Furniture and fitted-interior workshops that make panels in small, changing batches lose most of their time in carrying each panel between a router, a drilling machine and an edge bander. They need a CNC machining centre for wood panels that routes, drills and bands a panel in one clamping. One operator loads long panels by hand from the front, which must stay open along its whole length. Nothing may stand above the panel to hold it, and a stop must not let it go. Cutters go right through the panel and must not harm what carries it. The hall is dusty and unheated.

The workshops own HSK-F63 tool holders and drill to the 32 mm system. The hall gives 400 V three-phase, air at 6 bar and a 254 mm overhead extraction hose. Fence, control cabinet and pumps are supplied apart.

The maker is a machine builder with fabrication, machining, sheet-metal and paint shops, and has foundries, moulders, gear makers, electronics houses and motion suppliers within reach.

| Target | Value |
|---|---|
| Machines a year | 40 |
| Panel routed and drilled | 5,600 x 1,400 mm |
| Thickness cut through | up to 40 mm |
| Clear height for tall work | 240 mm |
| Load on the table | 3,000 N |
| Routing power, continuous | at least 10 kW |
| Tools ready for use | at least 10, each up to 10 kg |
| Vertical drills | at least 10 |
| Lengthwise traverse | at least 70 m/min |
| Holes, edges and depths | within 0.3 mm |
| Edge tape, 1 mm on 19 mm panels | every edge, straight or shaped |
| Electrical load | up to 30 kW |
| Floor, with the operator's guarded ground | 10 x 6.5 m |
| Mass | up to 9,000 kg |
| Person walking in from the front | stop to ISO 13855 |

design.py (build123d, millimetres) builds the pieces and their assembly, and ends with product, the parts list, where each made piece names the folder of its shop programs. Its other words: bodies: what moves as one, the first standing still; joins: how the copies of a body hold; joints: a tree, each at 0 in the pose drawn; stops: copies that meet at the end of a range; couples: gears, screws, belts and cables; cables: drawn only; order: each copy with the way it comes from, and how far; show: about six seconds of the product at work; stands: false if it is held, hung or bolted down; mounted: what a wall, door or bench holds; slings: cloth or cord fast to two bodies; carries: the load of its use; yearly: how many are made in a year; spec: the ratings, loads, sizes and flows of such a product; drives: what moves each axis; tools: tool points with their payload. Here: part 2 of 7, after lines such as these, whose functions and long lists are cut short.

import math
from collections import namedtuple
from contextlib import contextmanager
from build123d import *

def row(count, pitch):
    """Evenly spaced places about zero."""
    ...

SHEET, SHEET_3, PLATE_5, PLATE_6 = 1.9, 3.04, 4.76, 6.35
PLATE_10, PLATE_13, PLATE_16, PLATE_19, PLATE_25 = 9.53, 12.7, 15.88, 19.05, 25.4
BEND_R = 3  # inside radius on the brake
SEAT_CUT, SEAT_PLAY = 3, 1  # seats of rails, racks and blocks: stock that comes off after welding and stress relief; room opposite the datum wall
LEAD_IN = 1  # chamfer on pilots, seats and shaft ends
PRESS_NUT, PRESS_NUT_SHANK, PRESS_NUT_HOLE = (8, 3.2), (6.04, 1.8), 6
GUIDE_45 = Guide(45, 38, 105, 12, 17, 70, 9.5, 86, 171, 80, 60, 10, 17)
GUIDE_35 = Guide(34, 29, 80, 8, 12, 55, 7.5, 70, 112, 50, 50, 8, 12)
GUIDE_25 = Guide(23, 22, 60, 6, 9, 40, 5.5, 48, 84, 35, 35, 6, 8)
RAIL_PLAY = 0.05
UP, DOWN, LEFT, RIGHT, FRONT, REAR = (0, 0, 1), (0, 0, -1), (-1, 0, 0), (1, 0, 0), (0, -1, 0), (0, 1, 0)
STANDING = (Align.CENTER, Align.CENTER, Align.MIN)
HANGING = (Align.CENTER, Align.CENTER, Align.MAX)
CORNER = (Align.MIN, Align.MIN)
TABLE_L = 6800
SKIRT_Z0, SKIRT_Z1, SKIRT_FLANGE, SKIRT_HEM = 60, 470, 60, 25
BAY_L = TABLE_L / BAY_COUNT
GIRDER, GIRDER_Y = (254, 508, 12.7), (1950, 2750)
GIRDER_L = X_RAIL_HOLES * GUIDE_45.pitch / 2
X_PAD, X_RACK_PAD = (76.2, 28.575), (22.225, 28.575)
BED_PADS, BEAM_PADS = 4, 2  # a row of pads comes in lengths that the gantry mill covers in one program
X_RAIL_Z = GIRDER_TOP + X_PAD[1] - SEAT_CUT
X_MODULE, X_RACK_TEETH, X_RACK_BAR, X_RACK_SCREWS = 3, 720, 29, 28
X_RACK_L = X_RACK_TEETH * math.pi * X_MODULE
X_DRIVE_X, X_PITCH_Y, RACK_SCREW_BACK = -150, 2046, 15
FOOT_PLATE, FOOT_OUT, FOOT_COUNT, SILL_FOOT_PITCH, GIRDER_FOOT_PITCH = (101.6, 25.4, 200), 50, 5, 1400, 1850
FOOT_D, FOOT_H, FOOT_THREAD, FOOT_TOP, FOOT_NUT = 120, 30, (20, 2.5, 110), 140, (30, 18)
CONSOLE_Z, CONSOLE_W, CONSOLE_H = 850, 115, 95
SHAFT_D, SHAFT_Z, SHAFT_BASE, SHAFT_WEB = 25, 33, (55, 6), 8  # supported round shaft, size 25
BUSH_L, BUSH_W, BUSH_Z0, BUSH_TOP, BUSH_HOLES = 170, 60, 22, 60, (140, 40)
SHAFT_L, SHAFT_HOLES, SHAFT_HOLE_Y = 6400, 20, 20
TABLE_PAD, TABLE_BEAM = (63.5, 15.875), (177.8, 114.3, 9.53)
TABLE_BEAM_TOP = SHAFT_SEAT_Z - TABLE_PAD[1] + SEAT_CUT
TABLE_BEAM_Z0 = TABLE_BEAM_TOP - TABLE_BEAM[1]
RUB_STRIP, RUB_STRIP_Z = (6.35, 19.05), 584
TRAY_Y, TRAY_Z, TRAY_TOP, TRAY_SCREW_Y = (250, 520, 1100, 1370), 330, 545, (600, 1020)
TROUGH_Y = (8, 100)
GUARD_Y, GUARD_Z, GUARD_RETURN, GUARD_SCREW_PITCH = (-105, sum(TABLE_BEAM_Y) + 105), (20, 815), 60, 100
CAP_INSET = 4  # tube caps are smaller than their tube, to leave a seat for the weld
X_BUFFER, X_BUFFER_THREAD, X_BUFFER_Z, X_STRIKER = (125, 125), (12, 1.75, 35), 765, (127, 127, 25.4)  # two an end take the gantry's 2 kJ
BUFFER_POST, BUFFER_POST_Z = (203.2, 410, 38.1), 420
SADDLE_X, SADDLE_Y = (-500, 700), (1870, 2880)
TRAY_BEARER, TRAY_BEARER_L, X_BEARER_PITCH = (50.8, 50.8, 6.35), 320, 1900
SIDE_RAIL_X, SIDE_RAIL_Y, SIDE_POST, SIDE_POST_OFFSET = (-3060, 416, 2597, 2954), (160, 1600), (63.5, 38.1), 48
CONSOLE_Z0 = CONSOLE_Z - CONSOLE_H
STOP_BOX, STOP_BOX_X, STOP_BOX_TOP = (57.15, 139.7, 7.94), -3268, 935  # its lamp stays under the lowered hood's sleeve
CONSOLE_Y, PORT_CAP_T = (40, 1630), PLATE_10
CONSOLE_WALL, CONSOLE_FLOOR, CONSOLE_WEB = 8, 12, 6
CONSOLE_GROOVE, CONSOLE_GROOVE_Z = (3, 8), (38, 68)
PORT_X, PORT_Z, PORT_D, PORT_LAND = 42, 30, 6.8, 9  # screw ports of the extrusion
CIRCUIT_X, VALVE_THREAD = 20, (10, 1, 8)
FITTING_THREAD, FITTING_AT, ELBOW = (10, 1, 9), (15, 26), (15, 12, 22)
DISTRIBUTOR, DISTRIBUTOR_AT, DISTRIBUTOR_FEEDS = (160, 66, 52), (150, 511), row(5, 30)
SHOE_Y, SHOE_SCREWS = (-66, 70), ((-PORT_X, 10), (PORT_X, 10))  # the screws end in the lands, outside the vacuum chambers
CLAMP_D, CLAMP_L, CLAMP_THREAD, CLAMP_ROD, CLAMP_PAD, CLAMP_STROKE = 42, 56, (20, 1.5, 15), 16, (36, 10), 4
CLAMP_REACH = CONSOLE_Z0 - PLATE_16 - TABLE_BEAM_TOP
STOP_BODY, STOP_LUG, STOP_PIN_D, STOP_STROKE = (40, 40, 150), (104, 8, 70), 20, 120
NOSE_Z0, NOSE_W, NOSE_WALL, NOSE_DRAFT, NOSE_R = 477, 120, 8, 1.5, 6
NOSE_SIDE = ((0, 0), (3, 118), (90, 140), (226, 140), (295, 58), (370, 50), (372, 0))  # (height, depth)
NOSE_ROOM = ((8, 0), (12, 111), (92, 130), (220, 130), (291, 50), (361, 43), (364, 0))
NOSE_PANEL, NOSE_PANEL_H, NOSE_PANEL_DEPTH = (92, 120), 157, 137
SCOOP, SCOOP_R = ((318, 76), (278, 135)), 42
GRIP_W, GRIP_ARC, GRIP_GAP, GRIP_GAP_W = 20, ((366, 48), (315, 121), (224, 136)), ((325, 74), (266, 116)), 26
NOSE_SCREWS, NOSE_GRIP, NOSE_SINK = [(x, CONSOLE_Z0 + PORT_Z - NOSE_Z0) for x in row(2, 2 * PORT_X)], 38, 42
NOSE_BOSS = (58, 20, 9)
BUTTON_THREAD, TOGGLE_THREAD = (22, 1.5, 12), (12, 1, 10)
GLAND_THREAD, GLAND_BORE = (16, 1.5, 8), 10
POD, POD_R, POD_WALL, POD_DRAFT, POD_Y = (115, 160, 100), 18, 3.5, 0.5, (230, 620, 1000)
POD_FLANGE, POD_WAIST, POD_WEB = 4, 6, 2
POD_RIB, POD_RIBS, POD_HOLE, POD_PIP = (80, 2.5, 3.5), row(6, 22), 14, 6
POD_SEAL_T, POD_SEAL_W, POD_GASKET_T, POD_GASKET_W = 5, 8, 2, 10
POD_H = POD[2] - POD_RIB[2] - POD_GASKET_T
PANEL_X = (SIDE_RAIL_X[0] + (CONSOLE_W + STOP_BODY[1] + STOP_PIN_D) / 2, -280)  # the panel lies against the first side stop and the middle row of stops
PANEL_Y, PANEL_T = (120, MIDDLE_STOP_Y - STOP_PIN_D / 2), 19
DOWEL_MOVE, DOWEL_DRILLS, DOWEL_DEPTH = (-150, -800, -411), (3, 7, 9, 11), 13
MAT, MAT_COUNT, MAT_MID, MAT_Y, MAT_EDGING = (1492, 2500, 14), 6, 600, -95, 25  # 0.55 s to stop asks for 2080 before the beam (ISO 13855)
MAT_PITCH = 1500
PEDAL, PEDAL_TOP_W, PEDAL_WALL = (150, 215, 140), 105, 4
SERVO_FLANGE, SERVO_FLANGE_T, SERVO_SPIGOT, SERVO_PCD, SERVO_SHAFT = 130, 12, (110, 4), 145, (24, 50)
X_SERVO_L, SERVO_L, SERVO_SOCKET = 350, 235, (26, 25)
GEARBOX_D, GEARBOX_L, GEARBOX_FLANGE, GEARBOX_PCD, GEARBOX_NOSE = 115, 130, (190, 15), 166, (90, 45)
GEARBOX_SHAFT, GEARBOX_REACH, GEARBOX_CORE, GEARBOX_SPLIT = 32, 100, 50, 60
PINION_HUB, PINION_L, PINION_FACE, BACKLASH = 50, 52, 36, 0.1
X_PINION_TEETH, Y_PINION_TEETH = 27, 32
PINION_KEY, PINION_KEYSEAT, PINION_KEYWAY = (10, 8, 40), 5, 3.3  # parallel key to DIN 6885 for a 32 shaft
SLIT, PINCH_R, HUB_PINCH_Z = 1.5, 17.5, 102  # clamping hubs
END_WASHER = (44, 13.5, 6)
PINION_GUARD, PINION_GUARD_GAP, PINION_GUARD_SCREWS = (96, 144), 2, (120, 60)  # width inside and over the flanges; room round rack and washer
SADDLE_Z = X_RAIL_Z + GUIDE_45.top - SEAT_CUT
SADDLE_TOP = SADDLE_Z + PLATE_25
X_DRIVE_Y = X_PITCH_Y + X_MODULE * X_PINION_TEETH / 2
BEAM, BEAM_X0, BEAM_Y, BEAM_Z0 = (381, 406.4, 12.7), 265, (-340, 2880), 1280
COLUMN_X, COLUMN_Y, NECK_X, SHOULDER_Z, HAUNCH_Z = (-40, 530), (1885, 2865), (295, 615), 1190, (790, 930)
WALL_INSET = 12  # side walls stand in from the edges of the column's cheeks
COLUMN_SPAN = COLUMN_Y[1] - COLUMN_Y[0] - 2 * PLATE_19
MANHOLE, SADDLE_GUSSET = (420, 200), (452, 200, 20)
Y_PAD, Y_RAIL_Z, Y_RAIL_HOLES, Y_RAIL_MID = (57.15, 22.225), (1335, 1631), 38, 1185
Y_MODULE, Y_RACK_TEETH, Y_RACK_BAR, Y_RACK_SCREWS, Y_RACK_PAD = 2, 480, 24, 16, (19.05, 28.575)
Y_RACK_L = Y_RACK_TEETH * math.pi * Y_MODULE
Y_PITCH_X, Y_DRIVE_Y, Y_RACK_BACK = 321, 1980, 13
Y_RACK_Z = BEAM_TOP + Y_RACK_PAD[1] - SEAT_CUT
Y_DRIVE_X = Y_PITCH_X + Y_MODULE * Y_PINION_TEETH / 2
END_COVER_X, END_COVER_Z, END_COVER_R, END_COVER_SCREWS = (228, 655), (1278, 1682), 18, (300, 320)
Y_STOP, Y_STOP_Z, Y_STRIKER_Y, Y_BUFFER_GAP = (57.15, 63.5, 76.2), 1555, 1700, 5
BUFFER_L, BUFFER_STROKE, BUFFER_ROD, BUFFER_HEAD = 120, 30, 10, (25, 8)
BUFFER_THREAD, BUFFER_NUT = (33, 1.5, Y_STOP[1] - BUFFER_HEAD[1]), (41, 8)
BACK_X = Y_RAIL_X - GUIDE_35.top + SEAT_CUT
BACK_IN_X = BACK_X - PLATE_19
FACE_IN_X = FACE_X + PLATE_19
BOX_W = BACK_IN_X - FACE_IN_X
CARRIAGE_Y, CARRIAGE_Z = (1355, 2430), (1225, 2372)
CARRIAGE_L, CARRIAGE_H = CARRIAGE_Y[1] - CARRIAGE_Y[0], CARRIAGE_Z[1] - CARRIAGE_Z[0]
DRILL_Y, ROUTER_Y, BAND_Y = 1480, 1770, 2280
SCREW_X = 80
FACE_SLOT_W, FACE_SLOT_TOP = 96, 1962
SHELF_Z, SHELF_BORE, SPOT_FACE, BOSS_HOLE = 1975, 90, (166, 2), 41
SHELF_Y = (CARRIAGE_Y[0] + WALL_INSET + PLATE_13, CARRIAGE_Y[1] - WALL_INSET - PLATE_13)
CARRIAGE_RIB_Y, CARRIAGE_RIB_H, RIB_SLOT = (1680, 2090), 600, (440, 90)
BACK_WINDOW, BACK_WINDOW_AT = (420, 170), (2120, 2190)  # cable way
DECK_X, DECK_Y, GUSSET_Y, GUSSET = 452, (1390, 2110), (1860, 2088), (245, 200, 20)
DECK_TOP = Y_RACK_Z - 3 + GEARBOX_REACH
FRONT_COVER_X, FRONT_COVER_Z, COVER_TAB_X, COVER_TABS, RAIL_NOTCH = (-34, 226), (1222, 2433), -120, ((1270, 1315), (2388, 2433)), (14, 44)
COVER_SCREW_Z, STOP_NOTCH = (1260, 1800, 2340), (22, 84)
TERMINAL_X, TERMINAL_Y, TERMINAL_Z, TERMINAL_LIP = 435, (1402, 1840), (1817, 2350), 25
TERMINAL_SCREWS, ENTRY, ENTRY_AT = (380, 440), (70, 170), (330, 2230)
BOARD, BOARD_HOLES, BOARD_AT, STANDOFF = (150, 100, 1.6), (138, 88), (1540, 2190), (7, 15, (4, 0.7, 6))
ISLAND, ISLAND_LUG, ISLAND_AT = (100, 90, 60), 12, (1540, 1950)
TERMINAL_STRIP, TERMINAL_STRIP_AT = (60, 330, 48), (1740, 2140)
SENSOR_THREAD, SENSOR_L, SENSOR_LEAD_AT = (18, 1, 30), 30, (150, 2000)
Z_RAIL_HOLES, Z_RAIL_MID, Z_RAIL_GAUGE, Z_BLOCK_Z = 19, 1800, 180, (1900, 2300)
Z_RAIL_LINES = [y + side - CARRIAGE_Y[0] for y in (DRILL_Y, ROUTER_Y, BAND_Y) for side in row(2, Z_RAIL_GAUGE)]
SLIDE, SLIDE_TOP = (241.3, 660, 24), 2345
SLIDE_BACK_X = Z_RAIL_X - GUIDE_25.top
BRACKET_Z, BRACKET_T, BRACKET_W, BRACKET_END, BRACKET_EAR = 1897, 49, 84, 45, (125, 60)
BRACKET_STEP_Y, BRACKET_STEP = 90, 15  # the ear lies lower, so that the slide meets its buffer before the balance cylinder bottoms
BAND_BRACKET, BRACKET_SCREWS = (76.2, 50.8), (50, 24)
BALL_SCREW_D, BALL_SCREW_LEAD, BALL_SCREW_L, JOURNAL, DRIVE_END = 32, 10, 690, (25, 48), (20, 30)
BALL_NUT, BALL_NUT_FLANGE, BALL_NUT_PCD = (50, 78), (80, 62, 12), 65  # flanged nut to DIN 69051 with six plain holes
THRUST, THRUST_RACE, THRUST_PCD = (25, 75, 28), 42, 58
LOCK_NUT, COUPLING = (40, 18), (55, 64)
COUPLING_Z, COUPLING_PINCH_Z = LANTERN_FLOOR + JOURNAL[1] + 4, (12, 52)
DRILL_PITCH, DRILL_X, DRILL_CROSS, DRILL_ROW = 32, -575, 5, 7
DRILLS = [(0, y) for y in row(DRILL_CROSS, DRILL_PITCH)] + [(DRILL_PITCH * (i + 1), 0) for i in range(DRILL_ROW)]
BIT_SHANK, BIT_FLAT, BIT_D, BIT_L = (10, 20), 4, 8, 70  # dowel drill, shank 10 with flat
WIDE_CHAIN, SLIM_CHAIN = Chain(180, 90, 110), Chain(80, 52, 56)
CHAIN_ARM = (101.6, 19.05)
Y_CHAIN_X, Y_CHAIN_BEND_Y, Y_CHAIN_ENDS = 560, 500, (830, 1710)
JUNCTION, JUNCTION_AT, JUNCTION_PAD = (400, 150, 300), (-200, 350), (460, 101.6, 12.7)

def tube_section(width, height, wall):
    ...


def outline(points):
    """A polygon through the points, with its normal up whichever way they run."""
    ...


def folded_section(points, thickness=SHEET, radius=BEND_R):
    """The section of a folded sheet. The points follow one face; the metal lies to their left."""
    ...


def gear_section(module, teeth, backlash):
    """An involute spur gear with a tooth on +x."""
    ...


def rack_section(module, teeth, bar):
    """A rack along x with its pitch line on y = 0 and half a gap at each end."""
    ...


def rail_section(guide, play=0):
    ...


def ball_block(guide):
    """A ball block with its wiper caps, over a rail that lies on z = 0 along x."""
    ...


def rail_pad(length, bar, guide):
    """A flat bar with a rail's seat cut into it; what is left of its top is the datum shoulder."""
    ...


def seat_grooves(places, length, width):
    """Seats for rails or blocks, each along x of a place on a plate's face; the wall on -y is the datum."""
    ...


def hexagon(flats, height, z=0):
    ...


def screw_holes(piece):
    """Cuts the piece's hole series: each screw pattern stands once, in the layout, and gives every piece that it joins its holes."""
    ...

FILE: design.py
def make_x_rack_pad():
    with BuildPart() as pad:
        Box(X_RACK_L / BED_PADS, X_RACK_PAD[0], X_RACK_PAD[1] - SEAT_CUT, align=STANDING)
        screw_holes("X rack pad")
    return pad.part


def make_table_pad():
    with BuildPart() as pad:
        Box(SHAFT_L / BED_PADS, TABLE_PAD[0], TABLE_PAD[1] - SEAT_CUT, align=STANDING)
        screw_holes("Table pad")
    return pad.part


def make_rub_strip():
    with BuildPart() as strip:
        Box(TABLE_L / 2, *RUB_STRIP)
    return strip.part


def make_foot_plate():
    with BuildPart() as plate:
        Box(FOOT_PLATE[2], FOOT_PLATE[0], FOOT_PLATE[1], align=HANGING)
        screw_holes("Foot plate")
    return plate.part


def make_levelling_foot():
    with BuildPart() as foot:
        Cone(FOOT_D / 2, FOOT_D / 3, FOOT_H, align=STANDING)
        Cylinder(FOOT_THREAD[0] / 2, FOOT_TOP, align=STANDING)
    return foot.part


def make_press_nut():
    with BuildPart() as nut:
        Cylinder(PRESS_NUT[0] / 2, PRESS_NUT[1], align=HANGING)
        Cylinder(PRESS_NUT_SHANK[0] / 2, PRESS_NUT_SHANK[1], align=STANDING)
        screw_holes("Press nut")
    return nut.part


def make_foot_nut():
    with BuildPart() as nut:
        with BuildSketch():
            RegularPolygon(FOOT_NUT[0] / 2, 6, major_radius=False)
            Circle(FOOT_THREAD[0] / 2, mode=Mode.SUBTRACT)
        extrude(amount=FOOT_NUT[1])
    return nut.part


def make_side_post():
    with BuildPart() as post:
        Box(*SIDE_POST, CONSOLE_Z0 - TABLE_BEAM_TOP, align=STANDING)
        screw_holes("Side post")
    return post.part


def make_junction_pad():
    with BuildPart() as pad:
        Box(*JUNCTION_PAD, align=STANDING)
        screw_holes("Junction pad")
    return pad.part


def make_stop_box():
    with BuildPart() as box:
        extrude(tube_section(*STOP_BOX), amount=STOP_BOX_TOP - TABLE_BEAM_TOP)
        screw_holes("Stop box")
    return box.part


def make_tray_bearer():
    with BuildPart() as bearer:
        extrude(Pos(0, 0, -TRAY_BEARER[1] / 2) * (Plane.YZ * tube_section(*TRAY_BEARER)), amount=TRAY_BEARER_L)
        screw_holes("Tray bearer")
    return bearer.part


def make_buffer_pad():
    """Closes a girder's end and takes the buffer post's screws."""
    with BuildPart() as pad:
        with BuildSketch():
            RectangleRounded(GIRDER[0] - 2 * CAP_INSET, GIRDER[1] - 2 * CAP_INSET, 2 * GIRDER[2] - CAP_INSET)
        extrude(amount=PLATE_25)
        screw_holes("Buffer pad")
    return pad.part


def make_buffer_post():
    with BuildPart() as post:
        Box(*BUFFER_POST, align=(Align.CENTER, Align.MIN, Align.MIN))
        screw_holes("Buffer post")
    return post.part


def make_x_buffer():
    with BuildPart() as buffer:
        Cylinder(X_BUFFER[0] / 2, X_BUFFER[1], align=STANDING)
        chamfer(buffer.edges().sort_by(Axis.Z)[-1], 10)
        Cylinder(X_BUFFER_THREAD[0] / 2, X_BUFFER_THREAD[2], align=HANGING)
    return buffer.part


def make_buffer():
    """A shock absorber, screwed through its stop from behind; its lock nut stands on z = 0. At the end of the stroke its head is flush with the stop."""
    with BuildPart() as buffer:
        with Locations((0, 0, -Y_STOP[1] - BUFFER_STROKE)):
            Cylinder(BUFFER_HEAD[0] / 2, BUFFER_HEAD[1], align=STANDING)
            Cylinder(BUFFER_ROD / 2, BUFFER_HEAD[1] + BUFFER_STROKE, align=STANDING)
        with Locations((0, 0, -BUFFER_THREAD[2])):
            Cylinder(BUFFER_THREAD[0] / 2, BUFFER_L, align=STANDING)
        hexagon(*BUFFER_NUT)
    return buffer.part


def make_x_rail():
    with BuildPart() as rail:
        extrude(Plane.YZ * rail_section(GUIDE_45), amount=GIRDER_L, both=True)
        screw_holes("X rail")
    return rail.part


def make_x_rack():
    with BuildPart() as rack:
        extrude(rack_section(X_MODULE, X_RACK_TEETH, X_RACK_BAR), amount=X_RACK_BAR)
        screw_holes("X rack")
    return rack.part


def make_console_shaft():
    with BuildPart() as shaft:
        with BuildSketch(Plane.YZ):
            Rectangle(*SHAFT_BASE, align=(Align.CENTER, Align.MIN))
            Rectangle(SHAFT_WEB, SHAFT_Z, align=(Align.CENTER, Align.MIN))
            with Locations((0, SHAFT_Z)):
                Circle(SHAFT_D / 2)
        extrude(amount=SHAFT_L / 2, both=True)
        screw_holes("Console shaft")
    return shaft.part


def skirt_section():
    drop = SKIRT_Z0 - SKIRT_Z1
    return folded_section([(SKIRT_FLANGE, 0), (0, 0), (0, drop), (SKIRT_HEM, drop)])


def make_skirt():
    """Its origin is the middle of the upper front edge."""
    with BuildPart() as skirt:
        extrude(Plane.YZ * skirt_section(), amount=BAY_L / 2, both=True)
        screw_holes("Skirt")
    return skirt.part


def make_feed_skirt():
    """The length of skirt under the distributor; it has two nuts for an accessory."""
    with BuildPart() as skirt:
        extrude(Plane.YZ * skirt_section(), amount=BAY_L / 2, both=True)
        screw_holes("Feed skirt")
    return skirt.part


def trough_section():
    return folded_section([(TROUGH_Y[0], 0), (TROUGH_Y[1], 0), (TROUGH_Y[1], TABLE_BEAM_Z0 - SKIRT_Z1 - 2)])


def make_hose_trough():
    with BuildPart() as trough:
        extrude(Plane.YZ * trough_section(), amount=BAY_L / 2, both=True)
        screw_holes("Hose trough")
    return trough.part


def make_feed_trough():
    """The length of trough that carries the distributor."""
    with BuildPart() as trough:
        extrude(Plane.YZ * trough_section(), amount=BAY_L / 2, both=True)
        screw_holes("Feed trough")
    return trough.part


def make_chip_tray():
    mid, rise = (TRAY_Y[1] + TRAY_Y[2]) / 2, TRAY_TOP - TRAY_Z
    with BuildPart() as tray:
        section = folded_section([(y - mid, z) for y, z in zip(TRAY_Y, (rise, 0, 0, rise))])
        extrude(Plane.YZ * section, amount=BAY_L / 2, both=True)
        screw_holes("Chip tray")
    return tray.part


def make_end_guard():
    """Closes an end of the table; one piece serves both ends."""
    half = (GUARD_Y[1] - GUARD_Y[0]) / 2
    with BuildPart() as guard:
        section = folded_section([(GUARD_RETURN, half), (0, half), (0, -half), (GUARD_RETURN, -half)], SHEET_3)
        extrude(section, amount=GUARD_Z[1] - GUARD_Z[0])
        screw_holes("End guard")
    return guard.part


# ---------------------------------------------------------------- consoles

def console_section():
    """Two vacuum chambers, two screw ports and two grooves a side; the underside lies on y = 0."""
    inner, top = CONSOLE_W / 2 - CONSOLE_WALL, CONSOLE_H - CONSOLE_WALL
    chamber = [(CONSOLE_WEB / 2, CONSOLE_FLOOR), (PORT_X - PORT_LAND, CONSOLE_FLOOR), (PORT_X - PORT_LAND, PORT_Z + PORT_LAND),
               (inner, PORT_Z + PORT_LAND), (inner, top), (CONSOLE_WEB / 2, top)]
    with BuildSketch() as section:
        Rectangle(CONSOLE_W / 2, CONSOLE_H, align=CORNER)
        Polygon(*chamber, align=None, mode=Mode.SUBTRACT)
        with Locations([(CONSOLE_W / 2, z) for z in CONSOLE_GROOVE_Z]):
            Rectangle(*CONSOLE_GROOVE, align=(Align.MAX, Align.CENTER), mode=Mode.SUBTRACT)
        with Locations((PORT_X, PORT_Z)):
            Circle(PORT_D / 2, mode=Mode.SUBTRACT)
        mirror(about=Plane.YZ)
    return section.sketch


def make_console():
    with BuildPart() as console:
        extrude(console_section(), amount=CONSOLE_Y[1] - CONSOLE_Y[0])
        screw_holes("Console")
    return console.part


def make_side_stop_rail():
    with BuildPart() as rail:
        extrude(console_section(), amount=SIDE_RAIL_Y[1] - SIDE_RAIL_Y[0])
        screw_holes("Side stop rail")
    return rail.part


def cap_outline():
    with BuildSketch() as blank:
        RectangleRounded(CONSOLE_W - 1, CONSOLE_H - 1, 2, align=(Align.CENTER, Align.MIN))
    return blank.sketch


def make_console_cap():
    with BuildPart() as cap:
        extrude(cap_outline(), amount=PLATE_5)
        screw_holes("Console cap")
    return cap.part


def make_console_port_cap():
    with BuildPart() as cap:
        extrude(cap_outline(), amount=PORT_CAP_T)
        screw_holes("Console port cap")
    return cap.part


def make_console_shoe():
    with BuildPart() as shoe:
        with BuildSketch():
            with Locations((0, sum(SHOE_Y) / 2)):
                RectangleRounded(BUSH_L, SHOE_Y[1] - SHOE_Y[0], 4)
        extrude(amount=PLATE_16)
        screw_holes("Console shoe")
    return shoe.part


def make_ball_bush():
    with BuildPart() as bush:
        with BuildSketch(Plane.YZ):
            with Locations((0, BUSH_Z0)):
                Rectangle(BUSH_W, BUSH_TOP - BUSH_Z0, align=(Align.CENTER, Align.MIN))
                Rectangle(2 * SHAFT_WEB, SHAFT_D, mode=Mode.SUBTRACT)
            with Locations((0, SHAFT_Z)):
                Circle(SHAFT_D / 2 + RAIL_PLAY, mode=Mode.SUBTRACT)
        extrude(amount=BUSH_L / 2 - 3, both=True)
        screw_holes("Ball bush")
    return bush.part


def make_clamp_cylinder():
    with BuildPart() as barrel:
        Cylinder(CLAMP_D / 2, CLAMP_L, align=STANDING)
        Cylinder(CLAMP_THREAD[0] / 2, CLAMP_THREAD[2], align=HANGING)
        with Locations((0, 0, CLAMP_L)):
            Hole(CLAMP_ROD / 2 + 0.03, CLAMP_L - 8)
    return barrel.part


def make_clamp_plunger():
    with BuildPart() as plunger:
        with Locations((0, 0, CLAMP_REACH + 0.2)):
            Cylinder(CLAMP_PAD[0] / 2, CLAMP_PAD[1], align=HANGING)
            Cylinder(CLAMP_ROD / 2, CLAMP_L, align=HANGING)
    return plunger.part


def make_stop_cylinder():
    """Its origin is the top of the face that seats on the rail."""
    with BuildPart() as barrel:
        Box(*STOP_BODY, align=(Align.CENTER, Align.MIN, Align.MAX))
        with Locations((0, 0, -CONSOLE_H + 5)):
            Box(*STOP_LUG, align=(Align.CENTER, Align.MIN, Align.MIN))
        with Locations((0, STOP_BODY[1] / 2)):
            Hole(STOP_PIN_D / 2 + 0.03, STOP_BODY[2] - 3)
        screw_holes("Stop cylinder")
    return barrel.part


def make_stop_pin():
    with BuildPart() as pin:
        with Locations((0, STOP_BODY[1] / 2)):
            Cylinder(STOP_PIN_D / 2, STOP_BODY[2] - 4, align=HANGING)
    return pin.part


def nose_body(side, width):
    """A side outline, drafted across its width."""
    lean, depth = math.tan(math.radians(NOSE_DRAFT)), 200
    with BuildPart() as body:
        extrude(Plane.YZ * outline(side), amount=width, both=True)
        plan = [(k * (width / 2 - lean * d), d) for k, d in ((-1, 0), (1, 0), (1, depth), (-1, depth))]
        extrude(Plane.XZ * outline(plan), amount=400, both=True, mode=Mode.INTERSECT)
    return body.part


def scoop(radius):
    a, b = (Vector(0, *p) for p in SCOOP)
    with BuildPart() as hollow:
        with BuildSketch(Plane((a + b) / 2, x_dir=b - a, z_dir=RIGHT)):
            SlotCenterToCenter((b - a).length, 2 * radius)
            Rectangle(400, 200, align=(Align.CENTER, Align.MIN), mode=Mode.SUBTRACT)
        revolve(axis=Axis(a, b - a))
    return hollow.part


def nose_room():
    """The hollow that the core leaves, with a boss on each side wall."""
    with BuildPart() as room:
        add(nose_body(NOSE_ROOM, NOSE_W - 2 * NOSE_WALL))
        fillet([e for e in room.edges() if e.center().Z > 1], NOSE_R - 2)
        add(scoop(SCOOP_R + NOSE_WALL - 2), mode=Mode.SUBTRACT)
        with BuildSketch():
            with Locations([(x, NOSE_SCREWS[0][1]) for x in row(2, NOSE_W)]):
                RectangleRounded(*NOSE_BOSS)
        extrude(amount=NOSE_GRIP + NOSE_SINK, taper=-NOSE_DRAFT, mode=Mode.SUBTRACT)
    return room.part


def nose_skin():
    """The nose's outside as one solid: its back lies on z = 0 and y is up."""
    with BuildPart() as grip:
        with BuildSketch(Plane.YZ):
            with BuildLine():
                ThreePointArc(*GRIP_ARC)
                Polyline(GRIP_ARC[2], (GRIP_ARC[2][0], 20), (GRIP_ARC[0][0], 20), GRIP_ARC[0])
            make_face()
        extrude(amount=GRIP_W, both=True)
        add(nose_body(((0, 0), (0, 190), (390, 190), (390, 0)), GRIP_W + 4), mode=Mode.INTERSECT)
    with BuildPart() as nose:
        add(nose_body(NOSE_SIDE, NOSE_W))
        fillet([e for e in nose.edges() if e.center().Z > 1], NOSE_R)
        with BuildSketch(Plane.XY.offset(NOSE_PANEL_DEPTH)):
            with Locations((0, NOSE_PANEL_H)):
                RectangleRounded(*NOSE_PANEL, NOSE_R)
        extrude(amount=5, taper=-20, mode=Mode.SUBTRACT)
        add(scoop(SCOOP_R), mode=Mode.SUBTRACT)
        add(grip.part)
    return nose.part


def grip_gap():
    a, b = (Vector(*p) for p in GRIP_GAP)
    with BuildSketch() as gap:
        SlotCenterPoint((a + b) / 2, a, GRIP_GAP_W)
    return gap.sketch


def make_console_nose():
    with BuildPart() as nose:
        add(nose_skin())
        add(nose_room(), mode=Mode.SUBTRACT)
        extrude(Plane.YZ * grip_gap(), amount=GRIP_W, both=True, mode=Mode.SUBTRACT)
        screw_holes("Console nose")
    return nose.part


def panel_device(collar, head, thread=BUTTON_THREAD):
    """Collar and head (diameter, height above the panel) on a threaded barrel."""
    Cylinder(collar[0] / 2, collar[1], align=STANDING)
    Cylinder(head[0] / 2, head[1], align=STANDING)
    Cylinder(thread[0] / 2, thread[2], align=HANGING)


def make_valve_button():
    with BuildPart() as button:
        panel_device((28, 5), (20, 10))
    return button.part


def make_air_coupler():
    with BuildPart() as coupler:
        panel_device((28, 6), (23, 42))
        Hole(4)
    return coupler.part


def make_stop_pin_valve():
    with BuildPart() as valve:
        panel_device((17, 4), (12, 15), TOGGLE_THREAD)
    return valve.part


def make_port_valve():
    with BuildPart() as valve:
        Cylinder(VALVE_THREAD[0] / 2, VALVE_THREAD[2], align=HANGING)
        Hole(2)
    return valve.part


def make_hose_fitting():
    with BuildPart() as fitting:
        panel_device((ELBOW[0] + 2, 4), (ELBOW[0], ELBOW[1] + 8), FITTING_THREAD)
        with Locations(facing((0, 0, ELBOW[1]), FRONT)):
            Cylinder(ELBOW[0] / 2 - 1, ELBOW[2], align=STANDING)
            Cylinder(2.5, ELBOW[2], align=STANDING, mode=Mode.SUBTRACT)
        Cylinder(3, 2 * ELBOW[1] + 6, mode=Mode.SUBTRACT)
    return fitting.part


def make_distributor():
    with BuildPart() as block:
        Box(DISTRIBUTOR[0] + 2 * ISLAND_LUG, DISTRIBUTOR[1], 6, align=STANDING)
        Box(*DISTRIBUTOR, align=STANDING)
        screw_holes("Distributor")
    return block.part


def pod_plan(inset):
    with BuildSketch() as plan:
        RectangleRounded(POD[0] - 2 * inset, POD[1] - 2 * inset, POD_R - inset)
    return plan.sketch


def pod_skin():
    """Foot, waist and top plate as one solid, with the ribs on which the panel lies."""
    with BuildPart() as skin:
        extrude(pod_plan(POD_WAIST), amount=POD_H, taper=POD_DRAFT)
        for z in (0, POD_H - POD_FLANGE):
            extrude(Pos(Z=z) * pod_plan(0), amount=POD_FLANGE, taper=POD_DRAFT)
        with BuildSketch(Plane.XY.offset(POD_H)):
            with Locations([(0, y) for y in POD_RIBS]):
                SlotOverall(*POD_RIB[:2])
            Circle(POD_PIP / 2)  # the sprue is cut off level with the ribs
        extrude(amount=POD_RIB[2], taper=POD_DRAFT)
    return skin.part


def make_pod():
    """An upturned tub with two long chambers: the first circuit empties one and holds the pod down, the second reaches the panel through the other."""
    with BuildPart() as pod:
        add(pod_skin())
        with BuildSketch() as chambers:
            add(pod_plan(POD_WAIST + POD_WALL))
            Rectangle(POD_WEB, POD[1], mode=Mode.SUBTRACT)
            fillet(chambers.vertices().filter_by_position(Axis.X, -POD_WALL, POD_WALL), POD_WEB / 2)
        extrude(amount=POD_H - POD_WALL, taper=POD_DRAFT, mode=Mode.SUBTRACT)
        with BuildSketch(Plane.XY.offset(POD_H - POD_WALL)):
            with Locations((CIRCUIT_X, 0)):
                Circle(POD_HOLE / 2)
        extrude(amount=POD_WALL, taper=POD_DRAFT, mode=Mode.SUBTRACT)
    return pod.part


def make_pod_gasket():
    with BuildPart() as gasket:
        with BuildSketch():
            add(pod_plan(0))
            add(pod_plan(POD_GASKET_W), mode=Mode.SUBTRACT)
            Rectangle(POD_GASKET_W, POD[1])
        extrude(amount=POD_GASKET_T)
    return gasket.part


def make_pod_seal():
    """Closed-cell. Half the vacuum's 1060 N squeezes it by 30 %, and the rest holds the panel on the pod's ribs; drawn free"""
    with BuildPart() as seal:
        with BuildSketch():
            add(pod_plan(POD_WALL / 2))
            add(pod_plan(POD_WALL / 2 + POD_SEAL_W), mode=Mode.SUBTRACT)
        extrude(amount=POD_SEAL_T)
    return seal.part


def make_panel():
    with BuildPart() as panel:
        Box(PANEL_X[1] - PANEL_X[0], PANEL_Y[1] - PANEL_Y[0], PANEL_T, align=STANDING)
        with Locations((DRILL_X + DOWEL_MOVE[0] - sum(PANEL_X) / 2, DRILL_Y + DOWEL_MOVE[1] - sum(PANEL_Y) / 2, PANEL_T)):
            with Locations([DRILLS[n - 1] for n in DOWEL_DRILLS]):
                Hole(BIT_D / 2 + 0.1, DOWEL_DEPTH)
    return panel.part


# ---------------------------------------------------------------- operator's side

def make_stop_box_lid():
    with BuildPart() as lid:
        with BuildSketch():
            RectangleRounded(STOP_BOX[0], STOP_BOX[1] + 8, 2 * STOP_BOX[2])
        extrude(amount=PLATE_5)
        screw_holes("Stop box lid")
    return lid.part


def make_emergency_stop():
    with BuildPart() as button:
        panel_device((56, 12), (60, 72))
        fillet(button.edges().sort_by(Axis.Z)[-1], 8)
    return button.part


def make_cable_gland():
    with BuildPart() as gland:
        panel_device((22, 5), (20, 26), GLAND_THREAD)
        Hole(GLAND_BORE / 2)
    return gland.part


def make_start_button():
    with BuildPart() as button:
        panel_device((36, 10), (30, 22))
    return button.part


def make_signal_lamp():
    with BuildPart() as lamp:
        panel_device((56, 20), (54, 70))
        fillet(lamp.edges().sort_by(Axis.Z)[-1], 22)
    return lamp.part


def make_safety_mat():
    with BuildPart() as mat:
        Box(*MAT, align=(Align.CENTER, Align.MAX, Align.MIN))
    return mat.part


def make_mat_edging():
    """Frames a mat's rear edge and one seam."""
    with BuildPart() as edging:
        with BuildSketch():
            with Locations((-MAT[0] / 2, 0)):
                Rectangle(MAT_PITCH, MAT_EDGING, align=CORNER)
            with Locations((MAT[0] / 2, 0)):
                Rectangle(MAT_PITCH - MAT[0], MAT[1], align=(Align.MIN, Align.MAX))
        extrude(amount=MAT[2])
    return edging.part


def make_foot_switch():
    width, length, height = PEDAL
    with BuildPart() as hood:
        with BuildSketch(Plane.XZ.offset(length / 2)) as arch:
            Polygon((-width / 2, 0), (width / 2, 0), (width / 2, height / 2), (PEDAL_TOP_W / 2, height), (-PEDAL_TOP_W / 2, height), (-width / 2, height / 2), align=None)
            fillet(arch.vertices().group_by(Axis.Y)[-1], 15)
        extrude(amount=-0.65 * length)
        Box(PEDAL_TOP_W, length / 2, 0.7 * height, align=(Align.CENTER, Align.MIN, Align.MIN))
        extrude(offset(arch.sketch, -PEDAL_WALL, mode=Mode.PRIVATE), amount=0.62 * length, dir=REAR, mode=Mode.SUBTRACT)
    return hood.part


def make_foot_switch_pedal():
    toe, heel = 10 - PEDAL[1] / 2, 0.1 * PEDAL[1]
    with BuildPart() as pedal:
        extrude(Plane.YZ * outline([(toe, PEDAL_WALL), (heel, PEDAL_WALL), (heel, 40), (toe, 22)]), amount=45, both=True)
    return pedal.part


# ---------------------------------------------------------------- drives that the axes share

def servo_case(length):
    """A servo motor's case standing on its flange, with its encoder cap and one M23 socket for power, brake and encoder."""
    with BuildPart() as case:
        with BuildSketch():
            RectangleRounded(SERVO_FLANGE, SERVO_FLANGE, 8)
        extrude(amount=SERVO_FLANGE_T)
        with BuildSketch() as stator:
            Rectangle(SERVO_FLANGE, SERVO_FLANGE)
            chamfer(stator.vertices(), 40)
        extrude(amount=length - 45)
        Cylinder(48, length, align=STANDING)
        Cylinder(SERVO_SPIGOT[0] / 2 - 0.01, SERVO_SPIGOT[1], align=HANGING)
        Cylinder(SERVO_SOCKET[0] / 2, length + SERVO_SOCKET[1], align=STANDING)
        Cylinder(SERVO_SHAFT[0] / 2 + 0.03, length, mode=Mode.SUBTRACT)
    return case.part


def make_x_servo():
    with BuildPart() as servo:
        add(servo_case(X_SERVO_L))
        screw_holes("X servo")
    return servo.part


def make_x_servo_rotor():
    with BuildPart() as rotor:
        with Locations((0, 0, -SERVO_SHAFT[1])):
            Cylinder(SERVO_SHAFT[0] / 2, SERVO_SHAFT[1] + X_SERVO_L / 2, align=STANDING)
    return rotor.part


def make_servo():
    with BuildPart() as servo:
        add(servo_case(SERVO_L))
        screw_holes("Servo")
    return servo.part


def make_servo_rotor():
    with BuildPart() as rotor:
        with Locations((0, 0, -SERVO_SHAFT[1])):
            Cylinder(SERVO_SHAFT[0] / 2, SERVO_SHAFT[1] + SERVO_L / 2, align=STANDING)
    return rotor.part


def make_gearbox():
    with BuildPart() as case:
        Cylinder(GEARBOX_FLANGE[0] / 2, GEARBOX_FLANGE[1], align=STANDING)
        Cylinder(GEARBOX_D / 2, GEARBOX_L, align=STANDING)
        Cylinder(GEARBOX_NOSE[0] / 2, GEARBOX_NOSE[1], align=HANGING)
        with Locations((0, 0, GEARBOX_L)):
            Box(SERVO_FLANGE, SERVO_FLANGE, 20, align=HANGING)
            Cylinder(SERVO_SPIGOT[0] / 2, SERVO_SPIGOT[1] + 1, align=HANGING, mode=Mode.SUBTRACT)
        Hole(GEARBOX_CORE / 2 + 0.03)
        with Locations(facing((PINCH_R, 0, HUB_PINCH_Z), REAR)):
            Cylinder(6, GEARBOX_D, align=STANDING, mode=Mode.SUBTRACT)  # way in for the hub's clamp screw
        screw_holes("Gearbox")
    return case.part


def make_gearbox_input():
    """The sun gear's clamping hub, which takes the motor's shaft."""
    with BuildPart() as hub:
        with Locations((0, 0, GEARBOX_SPLIT + 0.5)):
            Cylinder(GEARBOX_CORE / 2, GEARBOX_L - GEARBOX_SPLIT - 8, align=STANDING)
        with Locations((0, 0, GEARBOX_L)):
            Hole(SERVO_SHAFT[0] / 2, GEARBOX_L)
            Box(GEARBOX_CORE, SLIT, 45, align=(Align.MIN, Align.CENTER, Align.MAX), mode=Mode.SUBTRACT)
        screw_holes("Gearbox input")
    return hub.part


def make_gearbox_output():
    shoulder = PINION_L - GEARBOX_REACH
    with BuildPart() as shaft:
        with Locations((0, 0, shoulder)):
            Cylinder(GEARBOX_CORE / 2, GEARBOX_SPLIT - shoulder, align=STANDING)
            Cylinder(GEARBOX_SHAFT / 2 - 0.01, PINION_L - 1, align=HANGING)
        with BuildSketch(Plane.YZ.offset(GEARBOX_SHAFT / 2)):
            with Locations((0, shoulder - PINION_L / 2)):
                SlotOverall(PINION_KEY[2], PINION_KEY[0], rotation=90)
        extrude(amount=-PINION_KEYSEAT, mode=Mode.SUBTRACT)
        screw_holes("Gearbox output")
    return shaft.part


def make_pinion_key():
    with BuildPart() as key:
        with BuildSketch(Plane.YZ):
            SlotOverall(PINION_KEY[2], PINION_KEY[0], rotation=90)
        extrude(amount=PINION_KEY[1])
    return key.part


def keyed_bore(d, width, depth):
    """A bore on the z axis with a keyway toward +x."""
    Hole(d / 2)
    Box(d / 2 + depth, width, 400, align=(Align.MIN, Align.CENTER, Align.CENTER), mode=Mode.SUBTRACT)


def make_x_pinion():
    with BuildPart() as pinion:
        extrude(gear_section(X_MODULE, X_PINION_TEETH, BACKLASH), amount=PINION_FACE)
        Cylinder(PINION_HUB / 2, PINION_L, align=STANDING)
        keyed_bore(GEARBOX_SHAFT, PINION_KEY[0], PINION_KEYWAY)
        with Locations((0, 0, PINION_L)):
            CounterSinkHole(GEARBOX_SHAFT / 2, GEARBOX_SHAFT / 2 + LEAD_IN, counter_sink_angle=90)
    return pinion.part


def make_y_pinion():
    with BuildPart() as pinion:
        extrude(gear_section(Y_MODULE, Y_PINION_TEETH, BACKLASH), amount=PINION_FACE)
        Cylinder(PINION_HUB / 2, PINION_L, align=STANDING)
        keyed_bore(GEARBOX_SHAFT, PINION_KEY[0], PINION_KEYWAY)
        with Locations((0, 0, PINION_L)):
            CounterSinkHole(GEARBOX_SHAFT / 2, GEARBOX_SHAFT / 2 + LEAD_IN, counter_sink_angle=90)
    return pinion.part


def pinion_guard(plate, module, teeth, rack_top, bar, pad):
    """A folded pan round a pinion, open only to the rack, which lies on -y. Its origin is on the pinion's axis, at the underside of the drive's plate.
    rack_top: how far the rack's top lies below that; pad: how far the face of the rack's pad lies behind the pitch line."""
    half, flange, gap = PINION_GUARD[0] / 2, PINION_GUARD[1] / 2, PINION_GUARD_GAP
    floor, wall, lip = plate - GEARBOX_REACH - 2 * gap, half + BEND_R + 1, BEND_R + SHEET + 1
    extrude(Plane.XZ * folded_section([(flange, 0), (half, 0), (half, floor), (-half, floor), (-half, 0), (-flange, 0)]), amount=half, both=True)
    extrude(Plane.YZ * folded_section([(wall, -gap), (wall, floor), (half - 10, floor)]), amount=half - BEND_R - 1, both=True)
    extrude(Pos(Z=-rack_top) * folded_section([(half, 0), (half, -wall), (-half, -wall)]), amount=rack_top - lip)  # closes the front over the rack
    for behind, height in ((-module, bar + 2 * gap), (pad, 4 * half)):
        with Locations((0, gap - module * teeth / 2 - behind, gap - rack_top)):
            Box(4 * half, 4 * half, height, align=(Align.CENTER, Align.MAX, Align.MAX), mode=Mode.SUBTRACT)
    Hole(END_WASHER[0] / 2 + gap)


def make_x_pinion_guard():
    with BuildPart() as guard:
        pinion_guard(PLATE_25, X_MODULE, X_PINION_TEETH, SADDLE_Z - X_RAIL_Z - X_RACK_BAR, X_RACK_BAR, RACK_SCREW_BACK - X_RACK_PAD[0] / 2)
        screw_holes("X pinion guard")
    return guard.part


def make_y_pinion_guard():
    with BuildPart() as guard:
        pinion_guard(PLATE_19, Y_MODULE, Y_PINION_TEETH, DECK_TOP - PLATE_19 - Y_RACK_Z - Y_RACK_BAR, Y_RACK_BAR, Y_RACK_BACK - Y_RACK_PAD[0] / 2)
        screw_holes("Y pinion guard")
    return guard.part


def make_end_washer():
    with BuildPart() as washer:
        Cylinder(END_WASHER[0] / 2, END_WASHER[2], align=STANDING)
        chamfer(washer.edges().sort_by(Axis.Z)[-1], LEAD_IN)
        Hole(END_WASHER[1] / 2)
    return washer.part


# ---------------------------------------------------------------- saddle, column and beam

def make_x_block():
    with BuildPart() as block:
        ball_block(GUIDE_45)
        screw_holes("X block")
    return block.part


def make_saddle():
    """Its origin is the front left corner. The gearbox has room in its hole to set the backlash."""
    with BuildPart() as saddle:
        with BuildSketch():
            RectangleRounded(SADDLE_X[1] - SADDLE_X[0], SADDLE_Y[1] - SADDLE_Y[0], 15, align=CORNER)
            with Locations((X_DRIVE_X - SADDLE_X[0], X_DRIVE_Y - SADDLE_Y[0])):
                Circle(GEARBOX_NOSE[0] / 2 + 0.5, mode=Mode.SUBTRACT)
        extrude(amount=PLATE_25)
        seat_grooves([Pos(0, y - SADDLE_Y[0]) for y in GIRDER_Y], SADDLE_X[1] - SADDLE_X[0], GUIDE_45.block_w)
        screw_holes("Saddle")
    return saddle.part


def make_x_striker():
    with BuildPart() as striker:
        Box(*X_STRIKER, align=STANDING)
    return striker.part

def make_column_cheek():
    """Front and rear wall of the column: haunch, shoulder and the neck under the beam. Its foot lies on y = 0."""
    toe, heel = SADDLE_X[0] + 20, SADDLE_X[1] - 20
    corners = [(toe, SADDLE_TOP), (heel, SADDLE_TOP), (heel, HAUNCH_Z[1]), (NECK_X[1], BEAM_Z0), (NECK_X[0], BEAM_Z0), (NECK_X[0], SHOULDER_Z),
               (COLUMN_X[0], SHOULDER_Z), (COLUMN_X[0], HAUNCH_Z[1]), (toe, HAUNCH_Z[0])]
    with BuildPart() as cheek:
        extrude(outline((x, z - SADDLE_TOP) for x, z in corners), amount=PLATE_19)
        screw_holes("Column cheek")
    return cheek.part


def make_saddle_gusset():
    """Leads the column's load out to a left-hand ball block."""
    with BuildPart() as gusset:
        extrude(gusset_outline(*SADDLE_GUSSET), amount=PLATE_19 / 2, both=True)
    return gusset.part


def make_column_left_wall():
    height = SHOULDER_Z - WALL_INSET - PLATE_13 - SADDLE_TOP
    with BuildPart() as wall:
        with BuildSketch():
            with Locations((0, height / 2)):
                Rectangle(COLUMN_SPAN, height)
                SlotOverall(*MANHOLE, mode=Mode.SUBTRACT)
        extrude(amount=PLATE_13)
    return wall.part


def make_column_web():
    height = BEAM_Z0 - SADDLE_TOP
    with BuildPart() as web:
        with BuildSketch():
            Rectangle(COLUMN_SPAN, height, align=(Align.CENTER, Align.MIN))
            with Locations((0, MANHOLE[1])):
                SlotOverall(*MANHOLE, mode=Mode.SUBTRACT)
        extrude(amount=PLATE_13)
    return web.part


def make_column_shoulder():
    with BuildPart() as shoulder:
        Box(NECK_X[0] - COLUMN_X[0], COLUMN_SPAN, PLATE_13, align=(Align.MIN, Align.CENTER, Align.MIN))
    return shoulder.part


def make_beam():
    with BuildPart() as beam:
        extrude(Plane.YZ * tube_section(*BEAM), amount=BEAM_Y[1] - BEAM_Y[0])
        screw_holes("Beam")
    return beam.part


def make_beam_cap():
    with BuildPart() as cap:
        with BuildSketch():
            RectangleRounded(BEAM[0] - 2 * CAP_INSET, BEAM[1] - 2 * CAP_INSET, 2 * BEAM[2] - CAP_INSET)
            Circle(MANHOLE[1] / 2, mode=Mode.SUBTRACT)
        extrude(amount=PLATE_10)
        screw_holes("Beam cap")
    return cap.part


def make_beam_end_cover():
    with BuildPart() as cover:
        with BuildSketch():
            RectangleRounded(END_COVER_X[1] - END_COVER_X[0], END_COVER_Z[1] - END_COVER_Z[0], END_COVER_R)
        extrude(amount=SHEET_3)
        screw_holes("Beam end cover")
    return cover.part


def make_y_rail_pad():
    with BuildPart() as pad:
        rail_pad(Y_RAIL_HOLES * GUIDE_35.pitch / BEAM_PADS, Y_PAD, GUIDE_35)
        screw_holes("Y rail pad")
    return pad.part


def make_y_rack_pad():
    with BuildPart() as pad:
        Box(Y_RACK_L / BEAM_PADS, Y_RACK_PAD[0], Y_RACK_PAD[1] - SEAT_CUT, align=STANDING)
        screw_holes("Y rack pad")
    return pad.part


def make_y_rail():
    with BuildPart() as rail:
        extrude(Plane.YZ * rail_section(GUIDE_35), amount=Y_RAIL_HOLES * GUIDE_35.pitch / 2, both=True)
        screw_holes("Y rail")
    return rail.part


def make_y_rack():
    with BuildPart() as rack:
        extrude(rack_section(Y_MODULE, Y_RACK_TEETH, Y_RACK_BAR), amount=Y_RACK_BAR)
        screw_holes("Y rack")
    return rack.part


# ---------------------------------------------------------------- carriage

def on_carriage(y, z):
    """From the machine's y and z to those of an upright carriage plate, whose origin is its lower front corner."""
    return y - CARRIAGE_Y[0], z - CARRIAGE_Z[0]


def make_carriage_back():
    with BuildPart() as plate:
        with BuildSketch():
            Rectangle(CARRIAGE_L, CARRIAGE_H, align=CORNER)
            with Locations(on_carriage(*BACK_WINDOW_AT)):
                SlotOverall(*BACK_WINDOW, mode=Mode.SUBTRACT)
        extrude(amount=PLATE_19)
        seat_grooves([Pos(0, z - CARRIAGE_Z[0], PLATE_19) for z in Y_RAIL_Z], CARRIAGE_L, GUIDE_35.block_w)
        screw_holes("Carriage back")
    return plate.part


def make_carriage_face():
    """Carries the vertical rails; each slide's bracket reaches through a slot."""
    with BuildPart() as plate:
        with BuildSketch():
            Rectangle(CARRIAGE_L, CARRIAGE_H, align=CORNER)
            with Locations([on_carriage(y, CARRIAGE_Z[0]) for y in (DRILL_Y, ROUTER_Y, BAND_Y)]):
                RectangleRounded(FACE_SLOT_W, 2 * (FACE_SLOT_TOP - CARRIAGE_Z[0]), 10, mode=Mode.SUBTRACT)
        extrude(amount=PLATE_19)
        seat_grooves([Pos(x, 0) * Rot(Z=90) for x in Z_RAIL_LINES], CARRIAGE_H, GUIDE_25.width)
        screw_holes("Carriage face")
    return plate.part


def make_carriage_side():
    with BuildPart() as plate:
        with BuildSketch():
            Rectangle(BOX_W, CARRIAGE_H, align=CORNER)
            with Locations((BOX_W / 2, CARRIAGE_RIB_H / 2)):
                SlotOverall(*RIB_SLOT, rotation=90, mode=Mode.SUBTRACT)
        extrude(amount=PLATE_13)
    return plate.part


def make_carriage_rib():
    with BuildPart() as plate:
        with BuildSketch():
            Rectangle(BOX_W, CARRIAGE_RIB_H, align=CORNER)
            with Locations((BOX_W / 2, CARRIAGE_RIB_H / 2)):
                SlotOverall(*RIB_SLOT, rotation=90, mode=Mode.SUBTRACT)
        extrude(amount=PLATE_13)
    return plate.part


def make_carriage_shelf():
    """Carries the screw drives and the air cylinders. Its origin is on the line of the screws, at its front end."""
    with BuildPart() as shelf:
        with BuildSketch():
            with Locations((FACE_IN_X - SCREW_X, 0)):
                Rectangle(BOX_W, SHELF_Y[1] - SHELF_Y[0], align=CORNER)
            with Locations([(0, y - SHELF_Y[0]) for y in (DRILL_Y + BRACKET_EAR[0], ROUTER_Y + BRACKET_EAR[0], BAND_Y)]):
                Circle(BOSS_HOLE / 2, mode=Mode.SUBTRACT)
        extrude(amount=PLATE_19)
        with Locations([(0, y - SHELF_Y[0], PLATE_19) for y in (DRILL_Y, ROUTER_Y)]):
            CounterBoreHole(SHELF_BORE / 2, SPOT_FACE[0] / 2, SPOT_FACE[1])
        screw_holes("Carriage shelf")
    return shelf.part


def make_carriage_deck():
    """Reaches over the beam and carries the Y drive."""
    with BuildPart() as deck:
        with BuildSketch() as plan:
            Rectangle(DECK_X - BACK_X, DECK_Y[1] - DECK_Y[0], align=CORNER)
            fillet(plan.vertices().group_by(Axis.X)[-1], 15)
            with Locations((Y_DRIVE_X - BACK_X, Y_DRIVE_Y - DECK_Y[0])):
                Circle(GEARBOX_NOSE[0] / 2 + 0.5, mode=Mode.SUBTRACT)
        extrude(amount=PLATE_19)
        screw_holes("Carriage deck")
    return deck.part


def gusset_outline(length, height, toe):
    return outline([(0, 0), (length, 0), (length, toe), (toe, height), (0, height)])


def make_deck_gusset():
    with BuildPart() as gusset:
        extrude(gusset_outline(*GUSSET), amount=PLATE_13)
    return gusset.part


def make_y_striker():
    with BuildPart() as striker:
        Box(Y_STOP[1], Y_STOP[1], BEAM_X0 - BACK_X - 10, align=STANDING)
    return striker.part


def make_y_stop():
    with BuildPart() as stop:
        Box(Y_STOP[1], Y_STOP[2], Y_STOP[0], align=STANDING)
        screw_holes("Y stop")
    return stop.part


def make_chain_arm():
    with BuildPart() as arm:
        Box(Y_CHAIN_X + WIDE_CHAIN.width / 2 - BACK_IN_X, *CHAIN_ARM, align=(Align.MIN, Align.CENTER, Align.MIN))
        screw_holes("Chain arm")
    return arm.part


def make_y_block():
    with BuildPart() as block:
        ball_block(GUIDE_35)
        screw_holes("Y block")
    return block.part


def make_front_cover():
    """Its two tabs stick out to the left; its notches clear the Y rails and the front stop."""
    width, height = FRONT_COVER_X[1] - FRONT_COVER_X[0], FRONT_COVER_Z[1] - FRONT_COVER_Z[0]
    with BuildPart() as cover:
        with BuildSketch() as blank:
            Rectangle(width, height, align=CORNER)
            for low, high in COVER_TABS:
                with Locations((0, low - FRONT_COVER_Z[0])):
                    Rectangle(FRONT_COVER_X[0] - COVER_TAB_X, high - low, align=(Align.MAX, Align.MIN))
            with Locations([(width, z - FRONT_COVER_Z[0]) for z in Y_RAIL_Z]):
                Rectangle(*RAIL_NOTCH, align=(Align.MAX, Align.CENTER), mode=Mode.SUBTRACT)
            with Locations((width, Y_STOP_Z - FRONT_COVER_Z[0])):
                Rectangle(*STOP_NOTCH, align=(Align.MAX, Align.CENTER), mode=Mode.SUBTRACT)
            fillet(blank.vertices(), 3)
        extrude(amount=SHEET_3)
        screw_holes("Front cover")
    return cover.part


def make_terminal_tray():
    """Back, roof and floor of the terminal box; the origin is the middle of its back."""
    depth, half = TERMINAL_X - SHEET - BACK_X, (TERMINAL_Z[1] - TERMINAL_Z[0]) / 2
    folds = [(depth, half - TERMINAL_LIP), (depth, half), (0, half), (0, -half), (depth, -half), (depth, TERMINAL_LIP - half)]
    with BuildPart() as tray:
        extrude(Plane.XZ * folded_section(folds), amount=(TERMINAL_Y[1] - TERMINAL_Y[0]) / 2 - SHEET - BEND_R, both=True)
        screw_holes("Terminal tray")
    return tray.part


def make_terminal_end():
    """The box's fixed rear wall takes the cables, so that the cover comes off without them."""
    with BuildPart() as wall:
        with BuildSketch():
            RectangleRounded(TERMINAL_X - SHEET - BACK_X, TERMINAL_Z[1] - TERMINAL_Z[0], BEND_R + SHEET, align=(Align.MIN, Align.CENTER))
            with Locations((ENTRY_AT[0] - BACK_X, ENTRY_AT[1] - sum(TERMINAL_Z) / 2)):
                RectangleRounded(*ENTRY, 15, mode=Mode.SUBTRACT)
        extrude(amount=-PLATE_5)
        screw_holes("Terminal end")
    return wall.part


def make_terminal_cover():
    depth, half = TERMINAL_X - BACK_X, (TERMINAL_Y[1] - TERMINAL_Y[0]) / 2
    with BuildPart() as cover:
        extrude(folded_section([(1, -half), (depth, -half), (depth, half)]), amount=(TERMINAL_Z[1] - TERMINAL_Z[0]) / 2, both=True)
        screw_holes("Terminal cover")
    return cover.part


def make_cable_entry():
    with BuildPart() as frame:
        with BuildSketch():
            RectangleRounded(ENTRY[0] + 36, ENTRY[1] + 16, 10)
            RectangleRounded(ENTRY[0] - 4, ENTRY[1] - 4, 13, mode=Mode.SUBTRACT)
        extrude(amount=10)
        screw_holes("Cable entry")
    return frame.part


def make_valve_board():
    with BuildPart() as board:
        with BuildSketch():
            Rectangle(*BOARD[:2])
            with GridLocations(*BOARD_HOLES, 2, 2):
                Circle(4.3 / 2, mode=Mode.SUBTRACT)
        extrude(amount=BOARD[2])
    return board.part


def standoff(flats, length, thread):
    hexagon(flats, length)
    Cylinder(thread[0] / 2, thread[2], align=HANGING)


def make_standoff():
    with BuildPart() as post:
        standoff(*STANDOFF)
        screw_holes("Standoff")
    return post.part


def make_valve_island():
    with BuildPart() as island:
        Box(ISLAND[0], ISLAND[1] + 2 * ISLAND_LUG, 6, align=STANDING)
        Box(*ISLAND[:2], ISLAND[2] / 2, align=STANDING)
        with GridLocations(ISLAND[0] / 6, ISLAND[1] / 2, 6, 2):
            Box(ISLAND[0] / 6 - 2, ISLAND[1] / 2 - 4, ISLAND[2], align=STANDING)
        screw_holes("Valve island")
    return island.part


def make_terminal_strip():
    with BuildPart() as strip:
        Box(35, TERMINAL_STRIP[1] + 2 * ISLAND_LUG, 6, align=STANDING)
        Box(*TERMINAL_STRIP, align=STANDING)
        screw_holes("Terminal strip")
    return strip.part


def make_reference_switch():
    with BuildPart() as switch:
        panel_device((24, 4), (12, SENSOR_L), SENSOR_THREAD)
    return switch.part


# ---------------------------------------------------------------- vertical slides

def make_z_rail():
    with BuildPart() as rail:
        extrude(Plane.YZ * rail_section(GUIDE_25), amount=Z_RAIL_HOLES * GUIDE_25.pitch / 2, both=True)
        screw_holes("Z rail")
    return rail.part


def make_z_block():
    with BuildPart() as block:
        ball_block(GUIDE_25)
        screw_holes("Z block")
    return block.part


def make_router_slide():
    with BuildPart() as slide:
        Box(SLIDE[1], SLIDE[0], SLIDE[2], align=STANDING)
        screw_holes("Router slide")
    return slide.part


def make_drill_slide():
    with BuildPart() as slide:
        Box(SLIDE[1], SLIDE[0], SLIDE[2], align=STANDING)
        screw_holes("Drill slide")
    return slide.part


def make_band_slide():
    with BuildPart() as slide:
        Box(SLIDE[1], SLIDE[0], SLIDE[2], align=STANDING)
        screw_holes("Band slide")
    return slide.part


def make_nut_bracket():
    """Lies on the flange of the ball nut, on the origin, and carries a slide; its ear takes the balance cylinder's rod."""
    root, half, (ear_y, ear_w) = SLIDE_BACK_X - SCREW_X, BRACKET_W / 2, BRACKET_EAR
    with BuildPart() as bracket:
        with BuildSketch() as plan:
            Polygon((root, -half), (BRACKET_END, -half), (BRACKET_END, half), (ear_w / 2, ear_y + ear_w / 2), (-ear_w / 2, ear_y + ear_w / 2),
                    (-BRACKET_END, half), (root, half), align=None)
            fillet(plan.vertices().filter_by_position(Axis.X, root + 1, BRACKET_END), 15)
        extrude(amount=BRACKET_T)
        with Locations((0, BRACKET_STEP_Y, BRACKET_T)):
            Box(2 * BRACKET_END, ear_y, BRACKET_STEP, align=(Align.CENTER, Align.MIN, Align.MAX), mode=Mode.SUBTRACT)
        with Locations((0, 0, BRACKET_T)):
            CounterSinkHole(BALL_NUT[0] / 2, BALL_NUT[0] / 2 + LEAD_IN, counter_sink_angle=90)
        screw_holes("Nut bracket")
    return bracket.part


def make_rod_bracket():
    with BuildPart() as bracket:
        with Locations((SLIDE_BACK_X - SCREW_X, 0, BRACKET_T)):
            Box(SCREW_X - SLIDE_BACK_X + BRACKET_END, *BAND_BRACKET, align=(Align.MIN, Align.CENTER, Align.MAX))
        screw_holes("Rod bracket")
    return bracket.part


def make_ball_screw():
    with BuildPart() as screw:
        Cylinder(BALL_SCREW_D / 2, BALL_SCREW_L, align=HANGING)
        Cylinder(JOURNAL[0] / 2, JOURNAL[1], align=STANDING)
        Cylinder(DRIVE_END[0] / 2, JOURNAL[1] + DRIVE_END[1], align=STANDING)
    return screw.part


def make_ball_nut():
    with BuildPart() as nut:
        with BuildSketch():
            Circle(BALL_NUT_FLANGE[0] / 2)
            Rectangle(*BALL_NUT_FLANGE[:2], mode=Mode.INTERSECT)
        extrude(amount=-BALL_NUT_FLANGE[2])
        Cylinder(BALL_NUT[0] / 2 - 0.01, BALL_NUT[1], align=STANDING)
        Hole(BALL_SCREW_D / 2 + 0.03)
        screw_holes("Ball nut")
    return nut.part


def make_thrust_outer_ring():
    with BuildPart() as race:
        Cylinder(THRUST[1] / 2, THRUST[2], align=STANDING)
        Hole(THRUST_RACE / 2 + 0.03)
        screw_holes("Thrust outer ring")
    return race.part


def make_thrust_inner_ring():
    with BuildPart() as race:
        Cylinder(THRUST_RACE / 2, THRUST[2], align=STANDING)
        Hole(THRUST[0] / 2)
    return race.part


def make_lock_nut():
    with BuildPart() as nut:
        Cylinder(LOCK_NUT[0] / 2, LOCK_NUT[1], align=STANDING)
        Hole(JOURNAL[0] / 2)
        with PolarLocations(LOCK_NUT[0] / 2, 4):
            Box(4, 5, LOCK_NUT[1], align=STANDING, mode=Mode.SUBTRACT)
    return nut.part


def make_coupling():
    with BuildPart() as coupling:
        Cylinder(COUPLING[0] / 2, COUPLING[1], align=STANDING)
        with Locations((0, 0, COUPLING[1])):
            CounterBoreHole(DRIVE_END[0] / 2, SERVO_SHAFT[0] / 2, COUPLING[1] / 2 + 2)
        with Locations((0, 0, 0), (0, 0, COUPLING[1])):
            Box(COUPLING[0], SLIT, 4 * COUPLING_PINCH_Z[0], align=(Align.MIN, Align.CENTER, Align.CENTER), mode=Mode.SUBTRACT)
        screw_holes("Coupling")
    return coupling.part
